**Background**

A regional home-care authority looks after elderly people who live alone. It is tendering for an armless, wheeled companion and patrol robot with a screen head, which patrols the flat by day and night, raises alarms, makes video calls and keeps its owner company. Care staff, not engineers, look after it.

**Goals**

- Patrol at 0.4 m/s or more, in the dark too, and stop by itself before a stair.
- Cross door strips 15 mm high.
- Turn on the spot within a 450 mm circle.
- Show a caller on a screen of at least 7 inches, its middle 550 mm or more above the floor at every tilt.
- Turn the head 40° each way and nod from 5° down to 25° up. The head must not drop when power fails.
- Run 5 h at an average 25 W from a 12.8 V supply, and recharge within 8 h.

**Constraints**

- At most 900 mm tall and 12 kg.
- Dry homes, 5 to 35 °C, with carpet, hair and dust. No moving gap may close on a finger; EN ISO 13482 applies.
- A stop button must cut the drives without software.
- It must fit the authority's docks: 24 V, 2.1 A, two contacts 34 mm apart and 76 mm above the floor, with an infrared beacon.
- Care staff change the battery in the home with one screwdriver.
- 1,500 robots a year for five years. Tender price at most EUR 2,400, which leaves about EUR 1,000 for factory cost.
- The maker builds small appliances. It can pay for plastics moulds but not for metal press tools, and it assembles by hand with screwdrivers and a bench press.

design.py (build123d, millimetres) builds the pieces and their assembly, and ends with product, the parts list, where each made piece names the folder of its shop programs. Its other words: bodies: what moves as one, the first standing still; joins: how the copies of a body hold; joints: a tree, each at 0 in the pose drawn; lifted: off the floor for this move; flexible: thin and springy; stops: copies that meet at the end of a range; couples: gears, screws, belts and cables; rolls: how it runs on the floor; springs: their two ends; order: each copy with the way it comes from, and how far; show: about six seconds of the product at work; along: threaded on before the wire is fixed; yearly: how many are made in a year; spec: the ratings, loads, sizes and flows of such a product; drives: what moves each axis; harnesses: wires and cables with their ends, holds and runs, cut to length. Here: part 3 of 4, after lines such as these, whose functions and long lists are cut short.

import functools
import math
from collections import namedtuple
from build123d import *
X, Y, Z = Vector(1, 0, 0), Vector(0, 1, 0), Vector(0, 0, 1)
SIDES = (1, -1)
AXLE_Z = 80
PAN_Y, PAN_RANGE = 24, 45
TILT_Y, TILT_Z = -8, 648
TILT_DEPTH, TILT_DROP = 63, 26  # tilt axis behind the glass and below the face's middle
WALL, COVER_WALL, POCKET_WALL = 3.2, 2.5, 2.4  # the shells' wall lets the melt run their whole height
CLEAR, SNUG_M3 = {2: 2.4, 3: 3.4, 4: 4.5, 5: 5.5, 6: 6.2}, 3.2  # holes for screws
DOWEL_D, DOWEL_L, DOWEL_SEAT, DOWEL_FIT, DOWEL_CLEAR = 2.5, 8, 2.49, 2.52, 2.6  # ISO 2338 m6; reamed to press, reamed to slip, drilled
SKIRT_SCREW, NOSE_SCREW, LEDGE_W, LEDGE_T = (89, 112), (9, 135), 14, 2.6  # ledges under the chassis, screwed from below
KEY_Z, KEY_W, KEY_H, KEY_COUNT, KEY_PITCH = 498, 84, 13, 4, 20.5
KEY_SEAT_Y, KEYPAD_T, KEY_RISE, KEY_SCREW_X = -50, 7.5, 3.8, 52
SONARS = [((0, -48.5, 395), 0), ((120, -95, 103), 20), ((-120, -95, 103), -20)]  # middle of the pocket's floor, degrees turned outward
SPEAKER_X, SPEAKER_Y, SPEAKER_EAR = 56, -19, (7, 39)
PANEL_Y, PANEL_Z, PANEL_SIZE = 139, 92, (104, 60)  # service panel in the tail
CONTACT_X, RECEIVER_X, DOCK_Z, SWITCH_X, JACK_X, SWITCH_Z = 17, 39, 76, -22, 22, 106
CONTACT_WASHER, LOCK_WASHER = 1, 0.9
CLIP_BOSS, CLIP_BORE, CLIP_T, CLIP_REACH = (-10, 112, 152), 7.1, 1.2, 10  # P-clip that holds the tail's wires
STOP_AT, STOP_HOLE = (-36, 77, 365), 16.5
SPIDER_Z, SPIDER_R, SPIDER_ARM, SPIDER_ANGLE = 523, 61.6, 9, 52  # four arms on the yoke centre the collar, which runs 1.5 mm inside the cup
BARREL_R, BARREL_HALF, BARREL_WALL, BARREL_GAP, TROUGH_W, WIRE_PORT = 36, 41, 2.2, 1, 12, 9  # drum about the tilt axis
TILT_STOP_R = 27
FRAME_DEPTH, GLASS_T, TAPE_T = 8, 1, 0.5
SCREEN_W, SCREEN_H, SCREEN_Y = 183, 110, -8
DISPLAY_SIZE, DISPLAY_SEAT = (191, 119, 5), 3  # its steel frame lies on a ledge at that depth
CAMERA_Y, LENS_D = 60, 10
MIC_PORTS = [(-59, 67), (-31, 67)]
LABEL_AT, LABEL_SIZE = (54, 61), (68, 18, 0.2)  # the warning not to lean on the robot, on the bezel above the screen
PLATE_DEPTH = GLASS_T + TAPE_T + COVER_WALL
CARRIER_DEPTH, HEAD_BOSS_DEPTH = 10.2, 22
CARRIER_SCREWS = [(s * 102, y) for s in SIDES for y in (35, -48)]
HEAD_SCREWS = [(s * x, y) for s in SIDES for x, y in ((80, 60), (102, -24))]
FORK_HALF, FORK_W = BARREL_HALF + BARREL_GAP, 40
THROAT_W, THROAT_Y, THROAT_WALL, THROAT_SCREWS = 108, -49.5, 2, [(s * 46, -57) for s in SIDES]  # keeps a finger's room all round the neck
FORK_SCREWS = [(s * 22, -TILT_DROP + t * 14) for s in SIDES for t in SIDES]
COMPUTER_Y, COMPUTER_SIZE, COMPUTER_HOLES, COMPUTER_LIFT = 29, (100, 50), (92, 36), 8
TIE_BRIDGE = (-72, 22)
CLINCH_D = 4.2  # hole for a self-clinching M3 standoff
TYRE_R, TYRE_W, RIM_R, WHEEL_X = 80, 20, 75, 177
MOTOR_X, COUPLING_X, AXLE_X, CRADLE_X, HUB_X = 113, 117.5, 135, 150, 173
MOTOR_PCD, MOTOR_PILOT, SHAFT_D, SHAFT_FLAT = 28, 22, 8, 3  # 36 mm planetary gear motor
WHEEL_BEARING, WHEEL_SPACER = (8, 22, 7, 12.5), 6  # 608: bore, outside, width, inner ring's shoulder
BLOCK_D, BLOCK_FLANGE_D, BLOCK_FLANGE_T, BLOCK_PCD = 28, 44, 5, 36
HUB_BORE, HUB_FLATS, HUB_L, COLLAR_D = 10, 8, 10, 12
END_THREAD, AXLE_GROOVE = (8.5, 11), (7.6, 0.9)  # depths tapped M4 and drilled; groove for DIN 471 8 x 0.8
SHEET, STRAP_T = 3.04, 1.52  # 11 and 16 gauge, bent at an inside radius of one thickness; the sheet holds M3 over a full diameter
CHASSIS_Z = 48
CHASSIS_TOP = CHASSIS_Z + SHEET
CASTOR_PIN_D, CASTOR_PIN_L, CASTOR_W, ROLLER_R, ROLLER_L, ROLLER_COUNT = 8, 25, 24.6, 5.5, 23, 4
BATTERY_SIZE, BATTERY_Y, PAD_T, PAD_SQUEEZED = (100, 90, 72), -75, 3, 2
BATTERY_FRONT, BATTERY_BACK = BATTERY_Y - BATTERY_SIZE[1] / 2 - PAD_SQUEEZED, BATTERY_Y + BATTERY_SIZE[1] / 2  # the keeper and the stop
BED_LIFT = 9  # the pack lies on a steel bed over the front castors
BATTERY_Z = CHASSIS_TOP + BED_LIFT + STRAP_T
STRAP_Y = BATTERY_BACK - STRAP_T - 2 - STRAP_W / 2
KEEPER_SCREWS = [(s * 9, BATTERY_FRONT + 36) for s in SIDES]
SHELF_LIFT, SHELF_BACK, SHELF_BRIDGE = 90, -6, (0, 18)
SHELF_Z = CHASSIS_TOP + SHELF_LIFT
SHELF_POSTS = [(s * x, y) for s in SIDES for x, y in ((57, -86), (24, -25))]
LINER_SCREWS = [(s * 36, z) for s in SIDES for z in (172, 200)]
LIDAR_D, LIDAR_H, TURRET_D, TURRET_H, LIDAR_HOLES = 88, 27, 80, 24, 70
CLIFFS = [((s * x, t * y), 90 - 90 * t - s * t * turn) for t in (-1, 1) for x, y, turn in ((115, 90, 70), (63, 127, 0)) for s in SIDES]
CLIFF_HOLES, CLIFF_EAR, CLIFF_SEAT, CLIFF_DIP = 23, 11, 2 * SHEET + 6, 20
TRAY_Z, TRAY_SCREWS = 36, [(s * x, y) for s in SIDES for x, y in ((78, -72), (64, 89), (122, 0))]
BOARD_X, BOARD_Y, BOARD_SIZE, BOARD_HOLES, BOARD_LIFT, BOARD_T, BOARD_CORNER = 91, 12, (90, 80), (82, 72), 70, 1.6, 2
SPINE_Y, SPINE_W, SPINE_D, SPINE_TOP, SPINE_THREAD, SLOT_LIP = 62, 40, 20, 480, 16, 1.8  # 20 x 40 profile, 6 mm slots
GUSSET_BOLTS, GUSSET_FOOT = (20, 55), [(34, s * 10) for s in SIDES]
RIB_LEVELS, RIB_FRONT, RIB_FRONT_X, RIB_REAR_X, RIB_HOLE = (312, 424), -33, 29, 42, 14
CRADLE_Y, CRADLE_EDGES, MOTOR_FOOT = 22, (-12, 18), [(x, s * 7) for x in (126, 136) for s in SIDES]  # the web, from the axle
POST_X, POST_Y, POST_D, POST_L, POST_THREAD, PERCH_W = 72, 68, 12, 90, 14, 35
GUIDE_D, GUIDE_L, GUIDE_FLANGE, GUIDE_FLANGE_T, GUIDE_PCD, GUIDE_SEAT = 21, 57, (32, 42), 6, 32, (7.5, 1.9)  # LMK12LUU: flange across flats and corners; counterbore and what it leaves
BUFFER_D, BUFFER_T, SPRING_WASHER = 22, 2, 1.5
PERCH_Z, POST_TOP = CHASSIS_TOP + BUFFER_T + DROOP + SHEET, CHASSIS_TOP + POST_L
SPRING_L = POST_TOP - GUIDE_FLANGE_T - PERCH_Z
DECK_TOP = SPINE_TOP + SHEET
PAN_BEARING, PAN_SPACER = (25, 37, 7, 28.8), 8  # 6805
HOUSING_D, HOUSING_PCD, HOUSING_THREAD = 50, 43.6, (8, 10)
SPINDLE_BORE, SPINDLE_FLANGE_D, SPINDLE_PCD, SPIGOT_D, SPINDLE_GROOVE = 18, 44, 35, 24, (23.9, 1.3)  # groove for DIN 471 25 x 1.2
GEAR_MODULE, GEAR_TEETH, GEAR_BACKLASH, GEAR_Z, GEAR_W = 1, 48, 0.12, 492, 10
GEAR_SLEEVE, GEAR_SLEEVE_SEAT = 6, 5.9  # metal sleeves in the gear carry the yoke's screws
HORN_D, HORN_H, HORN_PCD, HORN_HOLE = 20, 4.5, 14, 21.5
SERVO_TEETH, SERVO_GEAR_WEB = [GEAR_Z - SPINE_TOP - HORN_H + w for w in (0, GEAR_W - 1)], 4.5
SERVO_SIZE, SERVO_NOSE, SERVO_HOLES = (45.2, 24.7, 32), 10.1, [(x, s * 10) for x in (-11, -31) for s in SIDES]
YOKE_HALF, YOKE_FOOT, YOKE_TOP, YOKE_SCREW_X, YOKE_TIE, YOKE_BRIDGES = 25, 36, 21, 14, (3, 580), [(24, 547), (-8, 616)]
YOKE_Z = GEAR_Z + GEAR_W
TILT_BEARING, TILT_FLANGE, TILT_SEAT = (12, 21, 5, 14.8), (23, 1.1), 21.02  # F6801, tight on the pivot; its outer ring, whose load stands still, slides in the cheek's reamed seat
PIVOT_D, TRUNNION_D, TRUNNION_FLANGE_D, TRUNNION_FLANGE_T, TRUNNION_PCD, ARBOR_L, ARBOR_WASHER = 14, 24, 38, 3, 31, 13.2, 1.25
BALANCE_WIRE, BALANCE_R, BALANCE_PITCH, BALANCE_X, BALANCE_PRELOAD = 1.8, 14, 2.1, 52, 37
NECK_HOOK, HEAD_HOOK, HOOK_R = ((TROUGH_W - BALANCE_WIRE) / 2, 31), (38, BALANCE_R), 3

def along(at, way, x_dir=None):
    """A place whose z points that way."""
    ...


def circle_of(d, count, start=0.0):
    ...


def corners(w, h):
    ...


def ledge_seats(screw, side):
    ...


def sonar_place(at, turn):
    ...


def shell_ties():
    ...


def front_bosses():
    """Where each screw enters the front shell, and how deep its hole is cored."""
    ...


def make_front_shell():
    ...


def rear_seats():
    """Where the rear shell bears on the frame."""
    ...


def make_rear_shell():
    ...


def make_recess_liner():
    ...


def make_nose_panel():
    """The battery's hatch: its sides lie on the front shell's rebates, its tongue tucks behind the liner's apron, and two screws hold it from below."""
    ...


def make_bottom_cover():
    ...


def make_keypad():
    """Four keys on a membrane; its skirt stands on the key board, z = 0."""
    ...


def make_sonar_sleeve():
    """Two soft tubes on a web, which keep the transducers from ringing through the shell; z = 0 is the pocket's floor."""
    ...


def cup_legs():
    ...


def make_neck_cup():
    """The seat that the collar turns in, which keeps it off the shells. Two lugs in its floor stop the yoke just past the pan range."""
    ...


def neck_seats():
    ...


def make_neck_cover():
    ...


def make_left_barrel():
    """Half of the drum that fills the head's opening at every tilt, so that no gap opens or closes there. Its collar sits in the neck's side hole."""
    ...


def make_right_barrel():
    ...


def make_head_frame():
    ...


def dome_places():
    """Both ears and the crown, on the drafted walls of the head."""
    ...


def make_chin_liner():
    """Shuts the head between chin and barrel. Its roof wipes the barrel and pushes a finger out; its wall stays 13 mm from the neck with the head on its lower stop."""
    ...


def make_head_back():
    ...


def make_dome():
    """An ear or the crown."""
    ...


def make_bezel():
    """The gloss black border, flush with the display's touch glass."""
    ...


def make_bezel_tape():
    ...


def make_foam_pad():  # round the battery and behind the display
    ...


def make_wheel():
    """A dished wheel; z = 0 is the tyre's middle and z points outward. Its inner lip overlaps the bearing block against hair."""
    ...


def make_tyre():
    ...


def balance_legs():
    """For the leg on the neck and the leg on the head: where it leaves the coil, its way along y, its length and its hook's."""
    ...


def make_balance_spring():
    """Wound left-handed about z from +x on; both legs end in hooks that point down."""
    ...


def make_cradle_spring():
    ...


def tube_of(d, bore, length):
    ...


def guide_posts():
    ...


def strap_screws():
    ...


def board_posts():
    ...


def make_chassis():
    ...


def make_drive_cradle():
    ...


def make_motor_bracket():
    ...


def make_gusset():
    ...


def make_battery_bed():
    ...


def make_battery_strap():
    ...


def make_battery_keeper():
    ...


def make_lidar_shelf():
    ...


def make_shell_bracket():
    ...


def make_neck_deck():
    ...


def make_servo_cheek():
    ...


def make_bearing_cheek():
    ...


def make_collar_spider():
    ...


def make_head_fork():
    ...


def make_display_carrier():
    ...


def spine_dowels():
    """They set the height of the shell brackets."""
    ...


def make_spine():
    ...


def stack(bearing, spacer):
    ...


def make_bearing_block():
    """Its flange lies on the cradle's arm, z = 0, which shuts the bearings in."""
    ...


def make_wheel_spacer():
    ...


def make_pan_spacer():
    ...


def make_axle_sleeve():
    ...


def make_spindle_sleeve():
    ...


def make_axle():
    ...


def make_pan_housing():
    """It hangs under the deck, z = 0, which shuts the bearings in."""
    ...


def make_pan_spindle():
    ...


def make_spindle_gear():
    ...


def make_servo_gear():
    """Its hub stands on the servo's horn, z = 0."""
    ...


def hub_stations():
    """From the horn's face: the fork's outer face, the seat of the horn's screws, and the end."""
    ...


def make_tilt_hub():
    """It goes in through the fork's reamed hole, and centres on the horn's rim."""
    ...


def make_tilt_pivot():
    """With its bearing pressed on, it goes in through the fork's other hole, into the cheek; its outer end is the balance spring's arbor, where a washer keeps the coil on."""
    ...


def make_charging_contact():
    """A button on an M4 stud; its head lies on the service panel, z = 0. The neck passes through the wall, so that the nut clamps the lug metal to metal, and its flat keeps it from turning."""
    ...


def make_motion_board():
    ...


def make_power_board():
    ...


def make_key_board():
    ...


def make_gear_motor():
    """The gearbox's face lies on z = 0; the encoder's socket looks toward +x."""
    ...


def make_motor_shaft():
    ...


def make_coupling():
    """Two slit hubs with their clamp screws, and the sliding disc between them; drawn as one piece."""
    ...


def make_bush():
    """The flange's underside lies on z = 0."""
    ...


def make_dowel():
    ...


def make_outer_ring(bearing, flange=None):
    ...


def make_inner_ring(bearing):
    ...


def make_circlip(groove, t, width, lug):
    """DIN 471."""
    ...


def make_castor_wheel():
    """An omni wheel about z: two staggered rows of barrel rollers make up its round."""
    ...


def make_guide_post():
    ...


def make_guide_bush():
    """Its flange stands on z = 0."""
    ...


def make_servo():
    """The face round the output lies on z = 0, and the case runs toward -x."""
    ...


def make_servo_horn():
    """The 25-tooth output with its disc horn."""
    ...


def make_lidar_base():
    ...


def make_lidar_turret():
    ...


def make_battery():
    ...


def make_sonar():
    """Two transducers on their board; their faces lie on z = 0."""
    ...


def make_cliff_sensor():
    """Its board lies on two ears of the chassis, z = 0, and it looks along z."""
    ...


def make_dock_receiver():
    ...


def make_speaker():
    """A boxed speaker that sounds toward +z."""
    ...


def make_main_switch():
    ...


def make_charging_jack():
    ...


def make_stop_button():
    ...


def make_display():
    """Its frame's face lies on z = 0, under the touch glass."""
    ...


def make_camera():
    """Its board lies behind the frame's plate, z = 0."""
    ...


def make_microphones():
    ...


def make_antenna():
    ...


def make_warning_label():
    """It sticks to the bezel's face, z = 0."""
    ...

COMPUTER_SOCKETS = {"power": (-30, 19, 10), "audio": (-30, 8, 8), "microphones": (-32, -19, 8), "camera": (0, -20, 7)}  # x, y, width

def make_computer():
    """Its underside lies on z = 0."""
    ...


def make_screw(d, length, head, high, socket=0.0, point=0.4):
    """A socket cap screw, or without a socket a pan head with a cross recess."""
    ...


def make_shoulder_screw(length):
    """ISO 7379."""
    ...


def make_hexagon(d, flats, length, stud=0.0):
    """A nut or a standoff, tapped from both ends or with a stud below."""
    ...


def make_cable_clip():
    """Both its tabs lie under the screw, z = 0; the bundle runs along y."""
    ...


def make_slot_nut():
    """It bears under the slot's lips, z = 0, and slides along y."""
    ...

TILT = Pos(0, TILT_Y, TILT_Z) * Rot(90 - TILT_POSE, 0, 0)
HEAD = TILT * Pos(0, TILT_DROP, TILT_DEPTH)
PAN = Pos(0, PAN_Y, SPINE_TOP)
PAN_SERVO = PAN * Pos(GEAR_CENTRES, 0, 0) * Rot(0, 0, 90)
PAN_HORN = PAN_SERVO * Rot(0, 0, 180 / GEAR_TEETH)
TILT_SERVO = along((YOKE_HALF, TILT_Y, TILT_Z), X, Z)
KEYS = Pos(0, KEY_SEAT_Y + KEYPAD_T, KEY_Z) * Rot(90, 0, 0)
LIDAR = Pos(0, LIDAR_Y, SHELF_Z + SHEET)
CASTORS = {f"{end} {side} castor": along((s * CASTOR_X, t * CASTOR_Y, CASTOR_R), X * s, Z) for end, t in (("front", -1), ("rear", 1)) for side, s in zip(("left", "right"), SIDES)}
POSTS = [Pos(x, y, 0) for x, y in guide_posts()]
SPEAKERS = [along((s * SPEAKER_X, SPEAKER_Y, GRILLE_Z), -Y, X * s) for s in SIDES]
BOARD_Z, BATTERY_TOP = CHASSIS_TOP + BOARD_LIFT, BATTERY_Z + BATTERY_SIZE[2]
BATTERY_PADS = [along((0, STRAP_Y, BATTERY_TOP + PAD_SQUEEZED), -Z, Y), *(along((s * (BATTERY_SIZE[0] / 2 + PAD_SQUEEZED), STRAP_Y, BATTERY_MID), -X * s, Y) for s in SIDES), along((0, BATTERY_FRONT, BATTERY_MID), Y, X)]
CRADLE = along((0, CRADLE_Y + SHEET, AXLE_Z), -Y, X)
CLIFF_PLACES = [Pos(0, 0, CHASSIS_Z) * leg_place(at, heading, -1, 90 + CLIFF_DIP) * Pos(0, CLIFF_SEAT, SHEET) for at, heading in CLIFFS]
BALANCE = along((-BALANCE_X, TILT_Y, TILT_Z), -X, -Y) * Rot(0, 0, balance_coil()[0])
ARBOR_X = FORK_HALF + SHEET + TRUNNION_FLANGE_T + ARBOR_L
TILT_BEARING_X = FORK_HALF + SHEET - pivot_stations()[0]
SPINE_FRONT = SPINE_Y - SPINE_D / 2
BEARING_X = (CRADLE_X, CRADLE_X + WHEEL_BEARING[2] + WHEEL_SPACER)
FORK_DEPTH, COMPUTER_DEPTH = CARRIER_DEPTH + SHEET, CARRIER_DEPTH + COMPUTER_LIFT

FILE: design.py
MIC_AT, ANTENNA_AT = ((MIC_PORTS[0][0] + MIC_PORTS[1][0]) / 2, MIC_PORTS[0][1]), (50, 64)
SLOT_BOLTS = [*(along((s * SPINE_W / 2, SPINE_Y, CHASSIS_TOP + h), X * s, Y) for h in GUSSET_BOLTS for s in SIDES),
              *(along((s * SPINE_D / 2, SPINE_FRONT, z + SHEET - RIB_HOLE), -Y, X) for z in RIB_LEVELS for s in SIDES)]
DOWELS = [*(along(Vector(at) + (0, SPINE_Y - SHEET, CHASSIS_TOP), Y) for at in spine_dowels()), *(PAN * Pos(x, y, SHEET - DOWEL_L) for x, y in circle_of(HOUSING_PCD, 2)), Pos(0, PAN_Y + SPINDLE_PCD / 2, GEAR_Z - DOWEL_L / 2)]


def on_block(side):
    return along((side * CRADLE_X, 0, AXLE_Z), X * side, -Y)


def on_axle(side, x):
    return along((side * x, 0, AXLE_Z), X * side, Z)


def on_tilt(x, way=1):
    return TILT * along((x, 0, 0), X * way, Z)


def in_head(x, y, depth):
    """A place in the head whose z points to the back."""
    return HEAD * Pos(x, y, -depth) * Rot(180, 0, 0)


def on_panel(x, z, depth=0.0):
    return along((x, PANEL_Y - depth, z), Y, X)


def upon(place, points, height=0.0):
    return [place * Pos(x, y, height) for x, y in points]


def from_below(points, depth):
    return [along((x, y, CHASSIS_Z - depth), -Z) for x, y in points]


# Each screwed joint: its screw, and where the heads bear. Metric threads are locked with a pre-applied patch, which is not drawn
FASTENINGS = {
    "guide posts": ("Button screw M6x12", from_below(guide_posts(), 0)),
    "guide bushes": ("Cap screw M4x6", [p for post in POSTS for p in upon(post, circle_of(GUIDE_PCD, 4, 45), PERCH_Z + GUIDE_SEAT[1])]),
    "spring caps": ("Button screw M6x12", [post * Pos(0, 0, POST_TOP + SPRING_WASHER) for post in POSTS]),
    "motor 1": ("Cap screw M3x8", upon(on_axle(1, MOTOR_X), circle_of(MOTOR_PCD, 4, 45), SHEET)),
    "motor 2": ("Cap screw M3x8", upon(on_axle(-1, MOTOR_X), circle_of(MOTOR_PCD, 4, 45), SHEET)),
    "motor brackets": ("Pan screw M3x6", upon(CRADLE * Rot(180, 0, 0), [(s * x, y) for s in SIDES for x, y in MOTOR_FOOT])),
    "bearing blocks": ("Cap screw M3x8", [p for s in SIDES for p in upon(on_block(s), circle_of(BLOCK_PCD, 3), BLOCK_FLANGE_T)]),
    "cliff sensors": ("Pan screw M3x5", [p * Pos(s * CLIFF_HOLES / 2, 0, 1.5) for p in CLIFF_PLACES for s in SIDES]),
    "spine": ("Cap screw M5x16", [along((s * SPINE_D / 2, SPINE_Y, CHASSIS_Z), -Z) for s in SIDES]),
    "gusset feet": ("Pan screw M3x6", [Pos(s * x, SPINE_Y + y, CHASSIS_TOP + SHEET) for s in SIDES for x, y in GUSSET_FOOT]),
    "slots": ("Cap screw M4x8", [p * Pos(0, 0, SHEET) for p in SLOT_BOLTS]),
    "strap": ("Pan screw M3x16", upon(Pos(0, 0, BATTERY_Z), strap_screws(), STRAP_T)),
    "keeper": ("Pan screw M3x8", from_below(KEEPER_SCREWS, 0)),
    "boards": ("Pan screw M3x6", upon(Pos(0, 0, BOARD_Z), board_posts(), BOARD_T)),
    "shelf": ("Pan screw M3x8", upon(Pos(0, 0, SHELF_Z), SHELF_POSTS, SHEET)),
    "lidar": ("Pan screw M3x6", upon(LIDAR, corners(LIDAR_HOLES, LIDAR_HOLES), 3)),
    "liner": ("Plastics screw 3x10", [along((x, SHELF_BACK, z), Y) for x, z in LINER_SCREWS]),
    "nose": ("Pan screw M3x6", from_below(ledge_seats(NOSE_SCREW, -1), LEDGE_T)),
    "housing": ("Pan screw M3x8", upon(PAN, circle_of(HOUSING_PCD, 4, 45), SHEET)),
    "pan servo": ("Pan screw M2x8", upon(PAN_SERVO, SERVO_HOLES, SHEET)),
    "servo gear": ("Pan screw M3x8", upon(PAN_HORN, circle_of(HORN_PCD, 4), HORN_H + SERVO_GEAR_WEB)),
    "deck": ("Cap screw M5x16", [Pos(s * SPINE_D / 2, SPINE_Y, DECK_TOP) for s in SIDES]),
    "cup": ("Pan screw M3x6", [Pos(x, y, z + POCKET_WALL) for x, y, z in cup_legs()]),
    "tilt servo": ("Pan screw M2x8", upon(TILT_SERVO, SERVO_HOLES, SHEET)),
    "yoke tie": ("Pan screw M3x8", [along((s * (YOKE_HALF + SHEET), *YOKE_TIE), X * s) for s in SIDES]),
    "yoke": ("Cap screw M3x18", upon(Pos(0, PAN_Y, YOKE_Z), circle_of(SPINDLE_PCD, 4, 45), SHEET)),
    "neck cover": ("Pan screw M3x8", [Pos(x, y, z + COVER_WALL + BARREL_WALL) for x, y, z in neck_seats()]),
    "fork": ("Pan screw M3x6", upon(in_head(0, 0, FORK_DEPTH), [(x, -y) for x, y in FORK_SCREWS], SHEET)),
    "carrier": ("Plastics screw 3x10", [in_head(x, y, FORK_DEPTH + 0.5) for x, y in CARRIER_SCREWS]),
    "computer": ("Pan screw M3x6", upon(in_head(0, COMPUTER_Y, COMPUTER_DEPTH), corners(*COMPUTER_HOLES), BOARD_T)),
    "chin liner": ("Pan screw M3x5", [in_head(x, y, FORK_DEPTH + THROAT_WALL) for x, y in THROAT_SCREWS]),
    "tilt hub": ("Cap screw M3x20", upon(on_tilt(YOKE_HALF + HORN_H), circle_of(HORN_PCD, 4), hub_stations()[1])),
    "trunnions": ("Pan screw M3x6", [p for s in SIDES for p in upon(on_tilt(s * FORK_HALF, s), circle_of(TRUNNION_PCD, 3), SHEET + TRUNNION_FLANGE_T)]),
    "tilt stops": ("Cap screw M4x8", [on_tilt(s * FORK_HALF, s) * Pos(TILT_STOP_R, 0, SHEET) for s in SIDES]),
    "arbor": ("Button screw M4x6", [on_tilt(-ARBOR_X, -1) * Pos(0, 0, ARBOR_WASHER)]),
    "domes": ("Plastics screw 3x10", [HEAD * p * Pos(0, 0, -COVER_WALL) * Rot(180, 0, 0) for p in dome_places()]),

    "head back": ("Plastics screw 3x10", [in_head(x, y, HEAD_BOSS_DEPTH + POCKET_WALL) for x, y in HEAD_SCREWS]),
    "key board": ("Plastics screw 3x8", [along((s * KEY_SCREW_X, KEY_SEAT_Y + KEYPAD_T + BOARD_T, KEY_Z), Y) for s in SIDES]),
    "speakers": ("Plastics screw 3x10", [p * Pos(SPEAKER_EAR[0], s * SPEAKER_EAR[1], -2) * Rot(180, 0, 0) for p in SPEAKERS for s in SIDES]),
    "front shell": ("Plastics screw 3x10", [along(Vector(at) + Y * SHEET, Y) for at, _ in front_bosses()[:4]]),
    "cable clip": ("Plastics screw 3x10", [along(Vector(CLIP_BOSS) - Y * 2 * CLIP_T, -Y)]),
    "rear shell": ("Pan screw M3x6", [along(Vector(at) + Y * POCKET_WALL, Y) for at in rear_seats()]),
    "shell ties": ("Plastics screw 3x10", [along(Vector(at) + Y * POCKET_WALL, Y) for at, _ in shell_ties()]),
    "skirts": ("Pan screw M3x6", from_below(ledge_seats(SKIRT_SCREW, -1) + ledge_seats(SKIRT_SCREW, 1), LEDGE_T)),
    "bottom cover": ("Pan screw M3x6", from_below(TRAY_SCREWS, POCKET_WALL)),
}


def placed(kind, screw):
    return [place * screw for name, places in FASTENINGS.values() if name == kind for place in places]


def screws(*joints):
    """The copies of those joints' screws, each with the way that it comes from."""
    found, count = {}, {}
    for joint, (kind, places) in FASTENINGS.items():
        for place in places:
            count[kind] = count.get(kind, 0) + 1
            if joint in joints:
                found[f"{kind}-{count[kind]}"] = tuple(round(v, 5) + 0.0 for v in Plane(place).z_dir)
    return found


if __name__ == "__main__":
    motor, shaft, bracket, coupling, axle, block = make_gear_motor(), make_motor_shaft(), make_motor_bracket(), make_coupling(), make_axle(), make_bearing_block()
    wheel, tyre, foam, servo, horn, dome = make_wheel(), make_tyre(), make_foam_pad(), make_servo(), make_servo_horn(), make_dome()
    assembly = Compound(children=[
        Pos(0, 0, CHASSIS_Z) * make_chassis(),  # Chassis-1
        Pos(0, 0, 0) * make_front_shell(),  # Front shell-1
        Pos(0, 0, 0) * make_rear_shell(),  # Rear shell-1
        Pos(0, 0, 0) * make_recess_liner(),  # Recess liner-1
        Pos(0, 0, 0) * make_nose_panel(),  # Nose panel-1
        Pos(0, 0, 0) * make_bottom_cover(),  # Bottom cover-1
        CRADLE * make_drive_cradle(),  # Drive cradle-1
        *[CRADLE * Rot(0, 0, 90 - 90 * s) * Pos(MOTOR_X, 0, SHEET) * bracket for s in SIDES],  # Motor bracket
        *[on_axle(s, MOTOR_X) * motor for s in SIDES],  # Gear motor
        *[on_axle(s, MOTOR_X) * shaft for s in SIDES],  # Gear motor shaft
        *[on_axle(s, COUPLING_X) * coupling for s in SIDES],  # Coupling
        *[on_axle(s, AXLE_X) * axle for s in SIDES],  # Axle
        *[on_axle(s, CRADLE_X - 0.8) * make_circlip(AXLE_GROOVE[0], 0.8, 1.5, 3) for s in SIDES],  # Axle circlip
        *[on_block(s) * block for s in SIDES],  # Bearing block
        *[on_axle(s, x) * make_outer_ring(WHEEL_BEARING) for s in SIDES for x in BEARING_X],  # Wheel bearing outer
        *[on_axle(s, x) * make_inner_ring(WHEEL_BEARING) for s in SIDES for x in BEARING_X],  # Wheel bearing inner
        *[on_axle(s, CRADLE_X + WHEEL_BEARING[2]) * make_wheel_spacer() for s in SIDES],  # Wheel spacer
        *[on_axle(s, CRADLE_X + WHEEL_BEARING[2]) * make_axle_sleeve() for s in SIDES],  # Axle sleeve
        *[on_axle(s, WHEEL_X) * wheel for s in SIDES],  # Wheel
        *[on_axle(s, WHEEL_X) * tyre for s in SIDES],  # Tyre
        *[on_axle(s, HUB_X + HUB_L) * tube_of(16, 4.3, 1) for s in SIDES],  # Wheel washer
        *[on_axle(s, HUB_X + HUB_L + 1) * make_screw(4, 8, 7.6, 2.2, 2.5) for s in SIDES],  # Wheel screw
        *[p * Pos(0, 0, CASTOR_PIN_L / 2) * make_castor_wheel() for p in CASTORS.values()],  # Castor wheel
        *[p * make_shoulder_screw(CASTOR_PIN_L) for p in CASTORS.values()],  # Castor pin
        *[p * Pos(0, 0, -SHEET) * Rot(180, 0, 0) * make_hexagon(6, 10, 5.2) for p in CASTORS.values()],  # Nut M6
        *[p * Pos(0, 0, CHASSIS_TOP) * make_guide_post() for p in POSTS],  # Guide post
        *[p * Pos(0, 0, PERCH_Z) * make_guide_bush() for p in POSTS],  # Guide bush
        *[p * Pos(0, 0, POST_TOP - SPRING_L) * make_cradle_spring() for p in POSTS],  # Cradle spring
        *[p * Pos(0, 0, z) * tube_of(BUFFER_D, POST_D, BUFFER_T) for z in (CHASSIS_TOP, POST_TOP - BUFFER_T) for p in POSTS],  # Buffer
        *[p * Pos(0, 0, POST_TOP) * tube_of(30, 6.4, SPRING_WASHER) for p in POSTS],  # Spring cap
        *[p * make_cliff_sensor() for p in CLIFF_PLACES],  # Cliff sensor
        *[p * make_dowel() for p in DOWELS],  # Dowel
        Pos(0, SPINE_Y, CHASSIS_TOP) * make_spine(),  # Spine-1
        *[Pos(s * SPINE_W / 2, SPINE_Y, CHASSIS_TOP) * Rot(0, 0, 90 - 90 * s) * make_gusset() for s in SIDES],  # Gusset
        *[p * Pos(0, 0, -SLOT_LIP) * make_slot_nut() for p in SLOT_BOLTS],  # Slot nut
        *[Pos(0, 0, z) * make_shell_bracket() for z in RIB_LEVELS],  # Shell bracket
        *[Pos(x, y, CHASSIS_TOP) * tube_of(8, SNUG_M3, BED_LIFT) for x, y in strap_screws()],  # Bed spacer
        Pos(0, 0, CHASSIS_TOP + BED_LIFT) * make_battery_bed(),  # Battery bed-1
        *[p * foam for p in BATTERY_PADS],  # Foam pad
        Pos(0, BATTERY_Y, BATTERY_Z) * make_battery(),  # Battery-1
        Pos(0, STRAP_Y, BATTERY_TOP + PAD_SQUEEZED) * make_battery_strap(),  # Battery strap-1
        Pos(0, BATTERY_FRONT, CHASSIS_TOP) * make_battery_keeper(),  # Battery keeper-1
        *[Pos(x, y, CHASSIS_TOP) * make_hexagon(3, 5.5, BOARD_LIFT, 6) for x, y in board_posts()],  # Board standoff
        Pos(BOARD_X, BOARD_Y, BOARD_Z) * make_motion_board(),  # Motion board-1
        Pos(-BOARD_X, BOARD_Y, BOARD_Z) * make_power_board(),  # Power board-1
        *[Pos(x, y, CHASSIS_TOP) * make_hexagon(3, 5.5, SHELF_LIFT, 6) for x, y in SHELF_POSTS],  # Shelf standoff
        Pos(0, 0, SHELF_Z) * make_lidar_shelf(),  # Lidar shelf-1
        LIDAR * make_lidar_base(),  # Lidar base-1
        LIDAR * Pos(0, 0, LIDAR_H) * make_lidar_turret(),  # Lidar turret-1
        *[sonar_place(*at) * make_sonar_sleeve() for at in SONARS],  # Sonar sleeve
        *[sonar_place(*at) * make_sonar() for at in SONARS],  # Ultrasonic sensor
        KEYS * make_keypad(),  # Keypad-1
        KEYS * Pos(0, 0, -BOARD_T) * make_key_board(),  # Key board-1
        *[p * make_speaker() for p in SPEAKERS],  # Speaker
        on_panel(SWITCH_X, SWITCH_Z) * make_main_switch(),  # Main switch-1
        on_panel(JACK_X, SWITCH_Z) * make_charging_jack(),  # Charging jack-1
        on_panel(JACK_X, SWITCH_Z, POCKET_WALL + 4) * make_hexagon(8, 13, 4),  # Jack nut-1
        *[on_panel(s * CONTACT_X, DOCK_Z) * make_charging_contact() for s in SIDES],  # Charging contact
        *[on_panel(s * CONTACT_X, DOCK_Z, POCKET_WALL + CONTACT_WASHER) * tube_of(12, 4.3, CONTACT_WASHER) for s in SIDES],  # Contact washer
        *[on_panel(s * CONTACT_X, DOCK_Z, POCKET_WALL + CONTACT_WASHER + LOCK_WASHER) * tube_of(7.6, 4.1, LOCK_WASHER) for s in SIDES],  # Lock washer
        *[on_panel(s * CONTACT_X, DOCK_Z, POCKET_WALL + CONTACT_WASHER + LOCK_WASHER + 3.2) * make_hexagon(4, 7, 3.2) for s in SIDES],  # Nut M4
        *[on_panel(s * RECEIVER_X, DOCK_Z) * make_dock_receiver() for s in SIDES],  # Dock receiver
        along(CLIP_BOSS, -Y, X) * make_cable_clip(),  # Cable clip-1
        along(STOP_AT, Y) * make_stop_button(),  # Stop button-1
        along(Vector(STOP_AT) - Y * POCKET_WALL, -Y, Z) * make_hexagon(16, 19, 4),  # Stop button nut-1
        PAN * make_neck_deck(),  # Neck deck-1
        PAN * make_pan_housing(),  # Pan housing-1
        *[PAN * Pos(0, 0, -z) * make_outer_ring(PAN_BEARING) for z in (PAN_BEARING[2], stack(PAN_BEARING, PAN_SPACER))],  # Pan bearing outer
        *[PAN * Pos(0, 0, -z) * make_inner_ring(PAN_BEARING) for z in (PAN_BEARING[2], stack(PAN_BEARING, PAN_SPACER))],  # Pan bearing inner
        PAN * Pos(0, 0, -PAN_BEARING[2] - PAN_SPACER) * make_pan_spacer(),  # Pan spacer-1
        PAN * Pos(0, 0, -PAN_BEARING[2] - PAN_SPACER) * make_spindle_sleeve(),  # Spindle sleeve-1
        PAN * make_pan_spindle(),  # Pan spindle-1
        PAN * Pos(0, 0, -stack(PAN_BEARING, PAN_SPACER) - 1.2) * make_circlip(SPINDLE_GROOVE[0], 1.2, 3, 4.4),  # Spindle circlip-1
        Pos(0, PAN_Y, GEAR_Z) * make_spindle_gear(),  # Spindle gear-1
        *[Pos(x, PAN_Y + y, GEAR_Z) * tube_of(GEAR_SLEEVE, SNUG_M3, GEAR_W) for x, y in circle_of(SPINDLE_PCD, 4, 45)],  # Gear sleeve
        PAN_HORN * Pos(0, 0, HORN_H) * make_servo_gear(),  # Servo gear-1
        *[p * servo for p in (PAN_SERVO, TILT_SERVO)],  # Servo
        *[p * horn for p in (PAN_HORN, on_tilt(YOKE_HALF))],  # Servo horn
        Pos(0, 0, 0) * make_neck_cup(),  # Neck cup-1
        along((YOKE_HALF, TILT_Y, TILT_Z), X, Y) * make_servo_cheek(),  # Servo cheek-1
        along((-YOKE_HALF - SHEET, TILT_Y, TILT_Z), X, Y) * make_bearing_cheek(),  # Bearing cheek-1
        along((-YOKE_HALF, *YOKE_TIE), X, Z) * make_hexagon(3, 5.5, 2 * YOKE_HALF),  # Yoke standoff-1
        Pos(0, PAN_Y, SPIDER_Z) * make_collar_spider(),  # Collar spider-1
        on_tilt(-TILT_BEARING_X) * make_outer_ring(TILT_BEARING, TILT_FLANGE),  # Tilt bearing outer-1
        on_tilt(-TILT_BEARING_X) * make_inner_ring(TILT_BEARING),  # Tilt bearing inner-1
        Pos(0, 0, 0) * make_neck_cover(),  # Neck cover-1
        Pos(0, 0, 0) * make_left_barrel(),  # Left barrel-1
        Pos(0, 0, 0) * make_right_barrel(),  # Right barrel-1
        BALANCE * make_balance_spring(),  # Balance spring-1
        on_tilt(YOKE_HALF + HORN_H) * make_tilt_hub(),  # Tilt hub-1
        on_tilt(-FORK_HALF - SHEET) * make_tilt_pivot(),  # Tilt pivot-1
        on_tilt(-ARBOR_X, -1) * tube_of(30, 4.3, ARBOR_WASHER),  # Arbor washer-1
        in_head(0, -TILT_DROP, FORK_DEPTH) * make_head_fork(),  # Head fork-1
        TILT * along((-FORK_HALF - SHEET, *HEAD_HOOK[::-1]), -X) * make_bush(),  # Hook bush-1
        HEAD * Pos(0, 0, -FORK_DEPTH) * make_display_carrier(),  # Display carrier-1
        *[in_head(x, y, FORK_DEPTH) * tube_of(7, 3.2, 0.5) for x, y in CARRIER_SCREWS],  # Washer M3
        HEAD * make_head_frame(),  # Head frame-1
        HEAD * Pos(0, 0, -GLASS_T) * make_bezel(),  # Bezel-1
        HEAD * Pos(*LABEL_AT, 0) * make_warning_label(),  # Warning label-1
        HEAD * Pos(0, 0, -GLASS_T - TAPE_T) * make_bezel_tape(),  # Bezel tape-1
        HEAD * Pos(0, SCREEN_Y, -DISPLAY_SEAT) * make_display(),  # Display-1
        *[in_head(s * 82, -16, DISPLAY_SEAT + DISPLAY_SIZE[2]) * foam for s in SIDES],  # Foam pad
        HEAD * Pos(0, CAMERA_Y, -PLATE_DEPTH) * make_camera(),  # Camera-1
        HEAD * Pos(*MIC_AT, -PLATE_DEPTH) * make_microphones(),  # Microphone array-1
        HEAD * Pos(*ANTENNA_AT, -PLATE_DEPTH) * make_antenna(),  # Antenna-1
        *[p * tube_of(CLINCH_D, 3, COMPUTER_LIFT) for p in upon(in_head(0, COMPUTER_Y, CARRIER_DEPTH), corners(*COMPUTER_HOLES))],  # Clinch standoff
        in_head(0, COMPUTER_Y, COMPUTER_DEPTH) * make_computer(),  # Computer-1
        HEAD * make_chin_liner(),  # Chin liner-1
        HEAD * make_head_back(),  # Head back-1
        *[HEAD * p * dome for p in dome_places()],  # Dome
        *placed("Cap screw M3x8", make_screw(3, 8, 5.5, 3, 2.5)),  # Cap screw M3x8
        *placed("Cap screw M3x18", make_screw(3, 18, 5.5, 3, 2.5)),  # Cap screw M3x18
        *placed("Cap screw M3x20", make_screw(3, 20, 5.5, 3, 2.5)),  # Cap screw M3x20
        *placed("Cap screw M4x6", make_screw(4, 6, 7, 4, 3)),  # Cap screw M4x6
        *placed("Cap screw M4x8", make_screw(4, 8, 7, 4, 3)),  # Cap screw M4x8
        *placed("Cap screw M5x16", make_screw(5, 16, 8.5, 5, 4)),  # Cap screw M5x16
        *placed("Pan screw M2x8", make_screw(2, 8, 4, 1.6)),  # Pan screw M2x8
        *placed("Pan screw M3x5", make_screw(3, 5, 5.6, 2.4)),  # Pan screw M3x5
        *placed("Pan screw M3x6", make_screw(3, 6, 5.6, 2.4)),  # Pan screw M3x6
        *placed("Pan screw M3x8", make_screw(3, 8, 5.6, 2.4)),  # Pan screw M3x8
        *placed("Pan screw M3x16", make_screw(3, 16, 5.6, 2.4)),  # Pan screw M3x16
        *placed("Button screw M6x12", make_screw(6, 12, 10.5, 3.3, 4)),  # Button screw M6x12
        *placed("Button screw M4x6", make_screw(4, 6, 7.6, 2.2, 2.5)),  # Button screw M4x6
        *placed("Plastics screw 3x8", make_screw(3, 8, 5.3, 2)),  # Plastics screw 3x8
        *placed("Plastics screw 3x10", make_screw(3, 10, 5.3, 2)),  # Plastics screw 3x10
    ])


# ---- Wiring
# BAT, 12.8 V: the pack (Pack lead, Battery), through the 10 A fuse, the gauge's shunt and the main switch (Tail).
# Jack and dock contacts, 24 V 2.1 A (Tail): each through a diode to the power board's charger, 14.3 V 2 A, which watches the pack's thermistor and fills the pack in 6 h, and to a 12 V converter that feeds VHEAD meanwhile.
# The controller senses both, each across a bleeder, and does not drive with a cord in.
# VMOT, 12.8 V, 4.6 A rated and 9.4 A with all four drives at their peak: through the main relay, and clamped to the pack by a diode; two DRV8871 wheel drivers, 2 A each (Left motor, Right motor).
# COIL, 0.06 A, from VHEAD through the stop button (Stop, Power link): it holds the main relay and both wheels' brake relays, and the controller reads it. Without it the motors brake through resistors, from 0.5 m/s in 80 mm.
# VPAN and VTILT, 12 V, 0.9 A rated and 2.7 A stalled: from VMOT, each through a fuse, a 3 A regulator and a socket of its own (Neck).
# VHEAD, 12.3 V from the pack and 11.6 V on dock or cord, fused 2 A: the 5 V converter and the computer (Neck), which feeds Display, Camera, Microphones and the speakers (Neck). OFF (Power link) or a flat pack switches it off, and all else with it.
# +5V, 0.5 A, fused 1.1 A, from the power board: its gauge, lidar (Lidar), sonars (Column, Left sonar, Right sonar), cliff sensors (the four cliff harnesses).
# +3V3, 0.1 A, from the motion board: controller, gyroscope, wheel encoders, keys (Column), dock receivers (Tail).

# Each board's sockets: series, place on the board, turn, and nets from pin 1
POWER_SOCKETS = {
    "J1": ("VH", (24, -33), 180, "BAT GND NTC"),
    "J2": ("VH", (18, 33), 180, "FUSED VSYS GND GND JACK DOCK"),
    "J3": ("XH", (-2, 34), 180, "VHEAD COIL"),
    "J4": ("ZH", (-18, 34), 180, "+3V3 IR1 GND +3V3 IR2 GND"),  # a series of its own, so that the cliff sensors' 5 V sockets don't take the dock receivers' plug
    "J5": ("VH", (38, 20.5), 90, "VMOT GND VHEAD COIL OFF"),
    "J6": ("PH", (40, -10), 90, "+5V GND +3V3 DOCKED PLUGGED HOLD SCL SDA IR1 IR2 CLIFF2 CLIFF4 CLIFF6 CLIFF8 TRIG3 ECHO3"),
    "J7": ("PH", (-39, -12), 90, "CLIFF2 GND +5V CLIFF4 GND +5V"),
    "J8": ("PH", (-14, -35), 0, "+5V TRIG3 ECHO3 GND"),
    "J9": ("PH", (-39, 6), 90, "CLIFF6 GND +5V CLIFF8 GND +5V"),
}
MOTION_SOCKETS = {
    "J1": ("VH", (-39, 20.5), 90, POWER_SOCKETS["J5"][3]),
    "J2": ("XH", (-40, -1), -90, "M1+ M1- +3V3 A1 B1 GND"),
    "J3": ("XH", (-40, -21), -90, "M2+ M2- +3V3 A2 B2 GND"),
    "J4": ("SPOX", (-25, 35.5), 0, "GND VPAN BUS"),
    "J5": ("XH", (2, 35), 0, "VHEAD GND HEAD_RX HEAD_TX"),
    "J6": ("PH", (-4.5, -12), 90, POWER_SOCKETS["J6"][3]),
    "J7": ("PH", (39, -12), 90, "CLIFF1 GND +5V CLIFF3 GND +5V"),
    "J8": ("PH", (14, -35), 0, "+5V TRIG2 ECHO2 GND"),
    "J9": ("PH", (39, 6), 90, "CLIFF5 GND +5V CLIFF7 GND +5V"),
    "J10": ("PH", (20, 35), 0, "+5V TRIG1 ECHO1 GND +3V3 KEYS GND"),
    "J11": ("SPOX", (-12, 35.5), 0, "GND VTILT BUS"),
    "J12": ("PH", (-18, -35), 0, "+5V LIDAR_TX LIDAR_RX GND SPIN"),
}
KEY_SOCKETS = {"J1": ("PH-SM", (0, -4), 180, "+3V3 KEYS GND")}

SIGNAL_COLOURS = ("yellow", "white", "blue", "green", "orange", "violet", "grey", "brown")
RAIL_AMPS = {"+3V3": 0.1, "VHEAD": 1}
LOW_TIE, MID_TIE, HIGH_TIE = 200, 265, 360  # cable ties round the spine


def end(on, by, place, **more):
    """The wires leave along the place's z; its x runs from pin 1 onward."""
    plane = Plane(place)
    return {"on": on, "by": by, "at": list(plane.origin), "out": list(plane.z_dir), "row": list(plane.x_dir), **more}


def socket(board, ref):
    return {"board": f"{board} board-1", "ref": ref, "keyed": f"sleeve marked {board} {ref}"}


def tie(on, at, way=Z):
    return {"tie": on, "at": list(at), "along": list(way)}


def head_point(x, y, depth):
    return list(in_head(x, y, depth).position)


def wires(nets, start, finish, size="AWG28", amps=0.05, first=1):
    """One wire for each net, from that pin onward to pin 1 onward."""
    colour = lambda net, k: "black" if net == "GND" or net[-1] == "-" else "red" if net[0] in "+V" or net[-1] == "+" or net in ("BAT", "FUSED") else SIGNAL_COLOURS[k % len(SIGNAL_COLOURS)]
    return [[net, f"{start}.{first + k}", f"{finish}.{k + 1}", f"{size} {colour(net, k)}", min(amps, RAIL_AMPS.get(net, amps)) if colour(net, k) in ("red", "black") else 0.01] for k, net in enumerate(nets.split())]


def jumper(name, after, start, finish, way, conductors, cover="tape"):
    """A harness of one run, from end a to end b."""
    cable = isinstance(conductors, dict)
    return {"name": name, "after": after, "ends": {"a": start, "b": finish}, "runs": [["a", *way, "b"] if cable else {"via": ["a", *way, "b"], "cover": cover}],
            **({"cables": [{**conductors, "from": "a", "to": "b"}]} if cable else {"wires": conductors})}


def side_harnesses(k, s, side, board):
    motor = end(f"Gear motor-{k}", "JST XH 6", along((s * (MOTOR_X - 103.25), 0, AXLE_Z + 21), Z, -Y), keyed=f"sleeve marked {side}")
    sonar = end(f"Ultrasonic sensor-{k + 1}", "JST PH 4", sonar_place(*SONARS[k]) * along((0, 0, -17), -Z, Y))
    return [
        jumper(f"{side} motor", "Power board-1", socket("Motion", f"J{k + 1}"), motor, [110, [38, 9, 160], [18, 4, 140]] if s > 0 else [190, [58, -5, 160], [44, 5, 182], [4, 7, 182], [-20, 4, 150]], wires(MOTION_SOCKETS[f"J{k + 1}"][3], "a", "b", "AWG24 silicone", 2), "twisted"),
        jumper(f"{side} sonar", "Power board-1", socket(board, "J8"), sonar, [120, [s * 102, -36, 150], [s * 102, -56, 118]], wires(f"+5V TRIG{k + 1} ECHO{k + 1} GND", "a", "b")),
        cliff_harness(f"{side} front cliff", socket(board, "J7"), k, s, -1),
        cliff_harness(f"{side} rear cliff", socket(board, "J9"), k + 4, s, 1),
    ]


def cliff_harness(name, start, first, s, t):
    """From a board down its outer standoff to the sensor by the wheel, and along the chassis, clear of the cradle, to the one by the castor."""
    post = (s * (BOARD_X + BOARD_HOLES[0] / 2), BOARD_Y + t * BOARD_HOLES[1] / 2)
    sensors = {"wheel": first, "castor": first + 2}
    over_slot = lambda n, back: [*tuple((Location(*CLIFFS[n - 1]) * Pos(0, -back)).position)[:2], CHASSIS_TOP + 4]
    lengths = {-1: (78, 115, 115, 55), 1: (84, 95, 95, 55)}[t]
    return {"name": name, "after": "Power board-1",
            "ends": {"a": start, **{key: end(f"Cliff sensor-{n}", "JST PH 3", CLIFF_PLACES[n - 1] * along((0, 0, -6), -Z, X), keyed=f"sleeve marked {n}") for key, n in sensors.items()}},
            "holds": {"post": tie(f"Board standoff-{board_posts().index(post) + 1}", (post[0], post[1] + t * 5, BOARD_Z - 16), -Z),
                      "floor": {"by": "tape", "on": "Chassis-1", "at": [s * 90, t * 101, CHASSIS_TOP + 1.2], "along": [-s, t * 0.3, 0]}},
            "runs": [{"via": ["a", lengths[0], [post[0], post[1] - t * 6, BOARD_Z + 26], [post[0], post[1] + t * 9, BOARD_Z + 4], "post"], "cover": "twisted"},
                     {"via": ["post", lengths[1], [s * 122, post[1] + t * 14, 80], over_slot(first, 19), "wheel"], "cover": "sleeve"},
                     {"via": ["post", lengths[2], [s * 124, post[1] + t * 24, 76], "floor", lengths[3], over_slot(first + 2, 24), "castor"], "cover": "sleeve"}],
            "wires": [*wires(f"CLIFF{first} GND +5V", "a", "wheel"), *wires(f"CLIFF{first + 2} GND +5V", "a", "castor", first=4)]}


def pack_plug(way, mates):
    """Half of the battery's plug pair, which hangs behind the nose panel."""
    return {"by": "MR30", "at": [-20, BATTERY_FRONT - 13, 100], "out": list(way), "row": list(Z), "mates": mates}


def pack_wires(start, finish):
    return [*wires("BAT GND", start, finish, "AWG16 silicone", 10), ["NTC", f"{start}.3", f"{finish}.3", "AWG22 silicone white", 0.01]]


COMPUTER = in_head(0, COMPUTER_Y, COMPUTER_DEPTH)
COMPUTER_PLUGS = {name: COMPUTER * Pos(x, y, BOARD_T + 6) for name, (x, y, _) in COMPUTER_SOCKETS.items()}
SERVO_PLUG = along((SERVO_NOSE - SERVO_SIZE[0], 5.2, -17), -X, Y)

HARNESSES = [
    jumper("Pack lead", "@keeper", end("Battery-1", "lead", along((36, BATTERY_FRONT + PAD_SQUEEZED, 100), -Y, Z), pitch=3.5), pack_plug(X, "Battery.pack"), [58], pack_wires("a", "b"), "ties"),
    {"name": "Battery", "after": "Power board-1", "ends": {"a": socket("Power", "J1"), "pack": pack_plug(-X, "Pack lead.b")},
     "holds": {"post": tie("Shelf standoff-3", (SHELF_POSTS[2][0] - 6.2, SHELF_POSTS[2][1], 108), -Z)},
     "runs": [{"via": ["a", 110, [-72, -42, 156], [-72, -74, 136], "post", 95, [-62, -104, 88], [-56, -126, 96], "pack"], "cover": "ties"}], "wires": pack_wires("a", "pack")},
    jumper("Power link", "Power board-1", socket("Power", "J5"), socket("Motion", "J1"), [135, [0, 33, 162]],
           [*wires("VMOT GND", "a", "b", "AWG16 silicone", 9.4), *([net, f"a.{pin}", f"b.{pin}", f"AWG22 silicone {colour}", amps] for pin, net, colour, amps in ((3, "VHEAD", "orange", 1), (4, "COIL", "yellow", 0.03), (5, "OFF", "white", 0.01)))], "ties"),
    {"name": "Signal link", "after": "Lidar shelf-1", "ends": {"a": socket("Power", "J6"), "b": socket("Motion", "J6")},
     "holds": {"shelf": tie("Lidar shelf-1", (*SHELF_BRIDGE, SHELF_Z + SHEET + 2.4), X)},
     "runs": [{"via": ["a", 70, [-36, 12, 152], "shelf", 120, [36, 19, 156], [72, 12, 160], "b"], "cover": "twisted"}], "wires": wires(POWER_SOCKETS["J6"][3], "a", "b", "AWG26", 0.5)},
    *side_harnesses(1, 1, "Left", "Motion"),
    *side_harnesses(2, -1, "Right", "Power"),
    jumper("Lidar", "Recess liner-1", socket("Motion", "J12"), end("Lidar base-1", "JST PH 5", LIDAR * along((0, 56, 6), Y, X)), [135, [64, -12, 164], [44, 8, 172], [14, 11, 160]], wires(MOTION_SOCKETS["J12"][3], "a", "b", "AWG26", 0.3)),
    {"name": "Column", "after": "Neck cup-1",
     "ends": {"a": socket("Motion", "J10"), "sonar": end("Ultrasonic sensor-1", "JST PH 4", sonar_place(*SONARS[0]) * along((0, 0, -17), -Z, Y)), "keys": socket("Key", "J1")},
     "holds": {"low": tie("Spine-1", (16, SPINE_FRONT - 1.7, LOW_TIE)), "mid": tie("Spine-1", (16, SPINE_FRONT - 1.7, MID_TIE)), "high": tie("Spine-1", (16, SPINE_FRONT - 1.7, HIGH_TIE - 10)),
               "rib": tie("Shell bracket-2", (-31, 0, RIB_LEVELS[1] + SHEET + 1), -Y)},
     "runs": [{"via": ["a", 135, [92, 54, 162], [30, 50, 182], "low", MID_TIE - LOW_TIE + 1, "mid", 101, [16, 32, RIB_LEVELS[0]], "high"], "cover": "tape"},
              {"via": ["high", 140, [14, 20, 375], [4, -10, 385], "sonar"], "cover": "twisted"}, {"via": ["high", 135, [4, 26, 378], [-18, 26, RIB_LEVELS[1]], "rib", 125, [-34, -22, 452], [8, -24, 455], "keys"], "cover": "twisted"}],
     "wires": [*wires("+5V TRIG1 ECHO1 GND", "a", "sonar"), *wires(KEY_SOCKETS["J1"][3], "a", "keys", first=5)]},

    # The head's two leads pass the neck cover's window with their plugs on, and the barrel's halves close round them. They pass through no piece of the head.
    {"name": "Neck", "after": "@yoke",
     "ends": {"feed": socket("Motion", "J5"), "pan_bus": socket("Motion", "J4"), "tilt_bus": socket("Motion", "J11"),
              "pan": end("Servo-1", "SPOX 3", PAN_SERVO * SERVO_PLUG), "tilt": end("Servo-2", "SPOX 3", TILT_SERVO * SERVO_PLUG),
              **{name: end(f"Speaker-{k}", "JST PH 2", place * along((0, 0, -22), -Z, X), keyed=f"sleeve marked {name}") for k, (name, place) in enumerate(zip(("left", "right"), SPEAKERS), 1)},
              **{name: end("Computer-1", plug, COMPUTER_PLUGS[name], after="Balance spring-1") for name, plug in (("power", "JST PH 4"), ("audio", "JST ZH 4"))}},
     "holds": {"foot": {"at": [62, 44, 163], "along": [-0.7, 0, 0.7]}, "low": tie("Spine-1", (0, SPINE_FRONT - 3.2, LOW_TIE + 8)), "mid": tie("Spine-1", (0, SPINE_FRONT - 3.2, MID_TIE + 8)),
               "high": tie("Spine-1", (0, SPINE_FRONT - 3.2, HIGH_TIE)), "yoke": tie("Bearing cheek-1", (2.8 - YOKE_HALF, *YOKE_BRIDGES[0])), "throat": tie("Bearing cheek-1", (2.8 - YOKE_HALF, *YOKE_BRIDGES[1])),
               "head": {**tie("Display carrier-1", head_point(*TIE_BRIDGE, FORK_DEPTH + 2.3), Plane(HEAD).y_dir), "after": "Balance spring-1"}, "fork": {"at": [0, 43, 384], "along": [0, -0.4, 0.9]}},
     "runs": [["feed", 50, "foot"], ["pan_bus", 36, "foot"], ["tilt_bus", 41, "foot"], {"via": ["foot", 85, [14, 42, 187], "low", MID_TIE - LOW_TIE + 1, "mid", 101, [0, 31, RIB_LEVELS[0]], "high", 25, "fork"], "cover": "braid"},
              {"via": ["fork", 185, [0, PAN_Y + 2, RIB_LEVELS[1]], [0, PAN_Y, SPINE_TOP - 25], [-3, PAN_Y, YOKE_Z], "yoke"], "cover": "braid"},
              {"via": ["yoke", 80, [-20, 17, 582], "throat"], "cover": "braid"},
              ["throat", 200, [-14, TILT_Y, TILT_Z], [0, TILT_Y, TILT_Z + YOKE_TOP + 3], head_point(-14, 20, 48), head_point(-58, 8, 40), "head"],
              ["head", 90, head_point(-64, 36, 30), head_point(-42, 18, 44), "power"], ["head", 85, head_point(-62, 40, 26), head_point(-40, 28, 42), "audio"],
              ["yoke", 90, [-6, -2, 576], "tilt"], {"via": ["fork", 136, [16, 10, RIB_LEVELS[1]], [26, -26, 452], "pan"], "cover": "twisted"},
              *({"via": ["fork", 112, [s * 22, 36, 400], [s * 56, 34, 396], name], "cover": "twisted"} for s, name in zip(SIDES, ("left", "right")))],
     "wires": [*wires(MOTION_SOCKETS["J5"][3], "feed", "power", "AWG26 silicone", 0.9), *wires(MOTION_SOCKETS["J4"][3], "pan_bus", "pan", "AWG24 silicone", 2.7), *wires(MOTION_SOCKETS["J11"][3], "tilt_bus", "tilt", "AWG24 silicone", 2.7),
               *wires("LEFT+ LEFT-", "audio", "left", "AWG26 silicone", 0.8), *wires("RIGHT+ RIGHT-", "audio", "right", "AWG26 silicone", 0.8, 3)]},
    # Stop and Tail belong to the rear shell: they are soldered, bolted and clipped to it on the bench, and reach their sockets with the shell standing 200 mm off.
    {"name": "Stop", "after": "Stop button nut-1",
     "ends": {"a": {**socket("Power", "J3"), "after": "@rear"}, "b": end("Stop button-1", "solder", along(Vector(STOP_AT) - Y * 28, -Y, X), pitch=6)},
     "holds": {"tape": {"by": "tape", "on": "Rear shell-1", "at": [-29, 76, 320], "along": list(Z)}},
     "runs": [{"via": ["a", 330, [-102, 26, 160], [-76, 2, 182], [-52, 10, 220], [-34, 64, 262], "tape", 85, [-32, 56, 340], [-36, 37, 354], "b"], "cover": "twisted"}],
     "wires": wires(POWER_SOCKETS["J3"][3], "a", "b", "AWG24")},
    {"name": "Tail", "after": "Contact washer-1",
     "ends": {"a": {**socket("Power", "J2"), "after": "@rear"}, "eyes": {**socket("Power", "J4"), "after": "@rear"}, "switch": end("Main switch-1", "spade 4.8", along((SWITCH_X, PANEL_Y - 14, SWITCH_Z), -Y, X), pitch=7),
              "jack": end("Charging jack-1", "solder", along((JACK_X, PANEL_Y - 13, SWITCH_Z), -Y, X), pitch=4),
              **{f"contact{k}": end(f"Charging contact-{k}", "ring M4", along((s * CONTACT_X, PANEL_Y - POCKET_WALL - CONTACT_WASHER, DOCK_Z), Z, -Y)) for k, s in enumerate(SIDES, 1)},
              **{f"eye{k}": end(f"Dock receiver-{k}", "lead", along((s * RECEIVER_X, PANEL_Y - 10, DOCK_Z), -Y, X), pitch=1.3) for k, s in enumerate(SIDES, 1)}},
     "holds": {"foot": {"at": [-82, 62, 162], "along": [0.3, 1, 0]}, "clip": {"by": "Cable clip-1", "at": list(Vector(CLIP_BOSS) + (CLIP_REACH, -CLIP_BORE / 2 - CLIP_T, 0)), "along": list(-Z)}, "fan": {"at": [0, 105, 129], "along": [0, -0.2, -1]}},
     "runs": [["a", 35, "foot"], ["eyes", 52, "foot"], {"via": ["foot", 215, [-62, 96, 146], [-50, 102, 114], [-34, 92, 126], [-28, 86, 160], [-12, 90, 180], "clip", 23.5, "fan"], "cover": "braid"}, ["fan", 48, "switch"], ["fan", 50, "jack"],
              *(["fan", 62, [s * 8, 122, 106], f"contact{k}"] for k, s in enumerate(SIDES, 1)), *({"via": ["fan", 78, [s * 32, 112, 92], f"eye{k}"], "cover": "twisted"} for k, s in enumerate(SIDES, 1))],
     "wires": [*wires("FUSED VSYS", "a", "switch", "AWG16 silicone", 10), ["JACK", "a.5", "jack.1", "AWG22 silicone orange", 2.1], ["GND", "a.3", "jack.2", "AWG22 silicone black", 2.1],
               ["DOCK", "a.6", "contact1.1", "AWG22 silicone yellow", 2.1], ["GND", "a.4", "contact2.1", "AWG22 silicone black", 2.1], *wires("+3V3 IR1 GND", "eyes", "eye1"), *wires("+3V3 IR2 GND", "eyes", "eye2", first=4)]},
    jumper("Camera", "@carrier", end("Computer-1", "JST SH 4", COMPUTER_PLUGS["camera"]), end("Camera-1", "JST SH 4", in_head(9.5, CAMERA_Y + 1, PLATE_DEPTH + 5)), [45, head_point(6, 56, 36)], wires("+5V DM DP GND", "a", "b", amps=0.1), "twisted"),
    jumper("Microphones", "@carrier", end("Computer-1", "JST GH 4", COMPUTER_PLUGS["microphones"]), end("Microphone array-1", "JST GH 4", in_head(MIC_AT[0], MIC_AT[1] - 3.5, PLATE_DEPTH + 5)), [50, head_point(-39, 56, 38)], wires("+5V DM DP GND", "a", "b"), "twisted"),
    jumper("Display", "@carrier", end("Computer-1", "FFC 30", COMPUTER * along((COMPUTER_SIZE[0] / 2, 0, BOARD_T + 1.2), X, Y)), end("Display-1", "FFC 30", in_head(84, COMPUTER_Y, DISPLAY_SEAT + DISPLAY_SIZE[2] + 1.5) * along((0, 0, 0), -X, Y)), [40], {"kind": "FFC 30-way 0.5 pitch", "amps": 0.3}),
    jumper("Antenna", "@carrier", end("Computer-1", "U.FL", COMPUTER * along((34, -20, BOARD_T + 1.2), Z, Y), exit=[1, 0, 0]), end("Antenna-1", "lead", in_head(ANTENNA_AT[0] + 12, ANTENNA_AT[1], PLATE_DEPTH + 0.6)), [40], {"kind": "coax", "d": 1.13}),
]


# ---- The product

def made(name, material, finish):
    return {name: {"folder": name.lower().replace(" ", "_"), "material": material, "finish": finish}}


def bought(name, material, finish, grams, threads=()):
    return {"bought": name, "material": material, "finish": finish, "grams": grams, **({"threads": list(threads)} if threads else {})}


def thread(d, start, end, at=(0, 0), male=False):
    return {"male": male, "d": d, "pitch": {2: 0.4, 3: 0.5, 4: 0.7, 6: 1, 16: 1}[d], "from": [*at, start], "to": [*at, end]}


def copies(name, *numbers):
    """Those copies of a piece; one number alone counts up from the first."""
    return [f"{name}-{k}" for k in (numbers if len(numbers) > 1 else range(1, numbers[0] + 1))]


def put(names, way=None, travel=30):
    return {"put": [names] if isinstance(names, str) else list(names), **({"from": list(way), "travel": travel} if way is not None else {})}


def lead(name, *moves):
    return {"put": [name], "path": [list(move) for move in moves]}


def fasten(joint, travel=18):
    return [put(name, way, travel) for name, way in screws(joint).items()]


def bearing(name, k):
    return [f"{name} bearing outer-{k}", f"{name} bearing inner-{k}"]


def castor_steps(k, out):
    return [put(f"Castor wheel-{k}", -Z, 50), put(f"Castor pin-{k}", out, 40), put(f"Nut M6-{k}", -out, 9)]


def drive_steps(k, out):
    return [
        {"group": f"drive {k}", "steps": [put(f"Motor bracket-{k}"), put([f"Gear motor-{k}", f"Gear motor shaft-{k}"], -out), *fasten(f"motor {k}"), put(f"Coupling-{k}", out)]},
        put(f"@drive {k}", -Y, 50),
        {"group": f"axle {k}", "steps": [put(f"Bearing block-{k}"), put(bearing("Wheel", 2 * k), -out), put(f"Wheel spacer-{k}", -out), put(f"Axle sleeve-{k}", -out),
                                         put(bearing("Wheel", 2 * k - 1), -out), put(f"Axle-{k}", out, 45), put(f"Axle circlip-{k}", -out)]},
        put(f"@axle {k}", out),
    ]


def wheel_steps(k, out):
    return [{"group": f"wheel {k}", "steps": [put(f"Wheel-{k}"), {"put": [f"Tyre-{k}"], "in_place": "poured"}]}, put(f"@wheel {k}", out, 40), put(f"Wheel washer-{k}", out), put(f"Wheel screw-{k}", out)]


def wheel_body(k):
    return [*(f"{name}-{k}" for name in ("Gear motor shaft", "Coupling", "Axle", "Axle sleeve", "Axle circlip", "Wheel", "Tyre", "Wheel washer", "Wheel screw")), *copies("Wheel bearing inner", 2 * k - 1, 2 * k)]


def balance_tips():
    return [list((BALANCE * place * Pos(BALANCE_R, way * length, -hook)).position) for place, way, length, hook in balance_legs()]


def hinge(name, on, moves, at, axis, **more):
    return {"name": name, "type": "hinge", "on": on, "moves": moves, "at": list(at), "axis": list(axis), **more}


MOTOR = "planetary gear motor 36 mm, 12 V, 100:1, 60 rpm, 1.5 N m at 1.4 A, with Hall encoder"
SERVO = "serial bus servo 45 x 25 x 35, 12 V, steel gears 345:1, 12-bit magnetic encoder, 1 N m rated, 2.9 N m stall"
SCANNER = "360 degree triangulation lidar, 8 m, 6 turns a second, 5 V 1.2 W, with its own belt motor"
STOP = "emergency stop switch, 16 mm bush, red mushroom head, twist release, 1 NC, 3 A"
WHITE, BLACK, STEEL, SHEET_ALLOY, BAR_ALLOY = "white plastic", "black plastic", "steel DC01", "aluminium 5052-H32", "aluminium 6061-T6"
FRAME_STEEL = "structural steel S355"  # pickled S355MC to EN 10149-2, the cold-forming grade, which bends at less than one thickness

product = {
    "name": "Home companion patrol robot",
    "yearly": 1500,
    "pieces": {
        **made("Front shell", "ABS", WHITE), **made("Rear shell", "ABS", WHITE), **made("Nose panel", "ABS", WHITE),
        **made("Recess liner", "ABS", BLACK), **made("Bottom cover", "ABS", BLACK), **made("Neck cup", "ABS", WHITE),
        **made("Neck cover", "ABS", WHITE), **made("Head frame", "ABS", WHITE), **made("Head back", "ABS", WHITE), **made("Dome", "ABS", WHITE),
        **made("Left barrel", "ABS", WHITE), **made("Right barrel", "ABS", WHITE), **made("Chin liner", "ABS", WHITE),
        **made("Keypad", "silicone", "#a4a8ac plastic"), **made("Sonar sleeve", "TPU", "black rubber"),
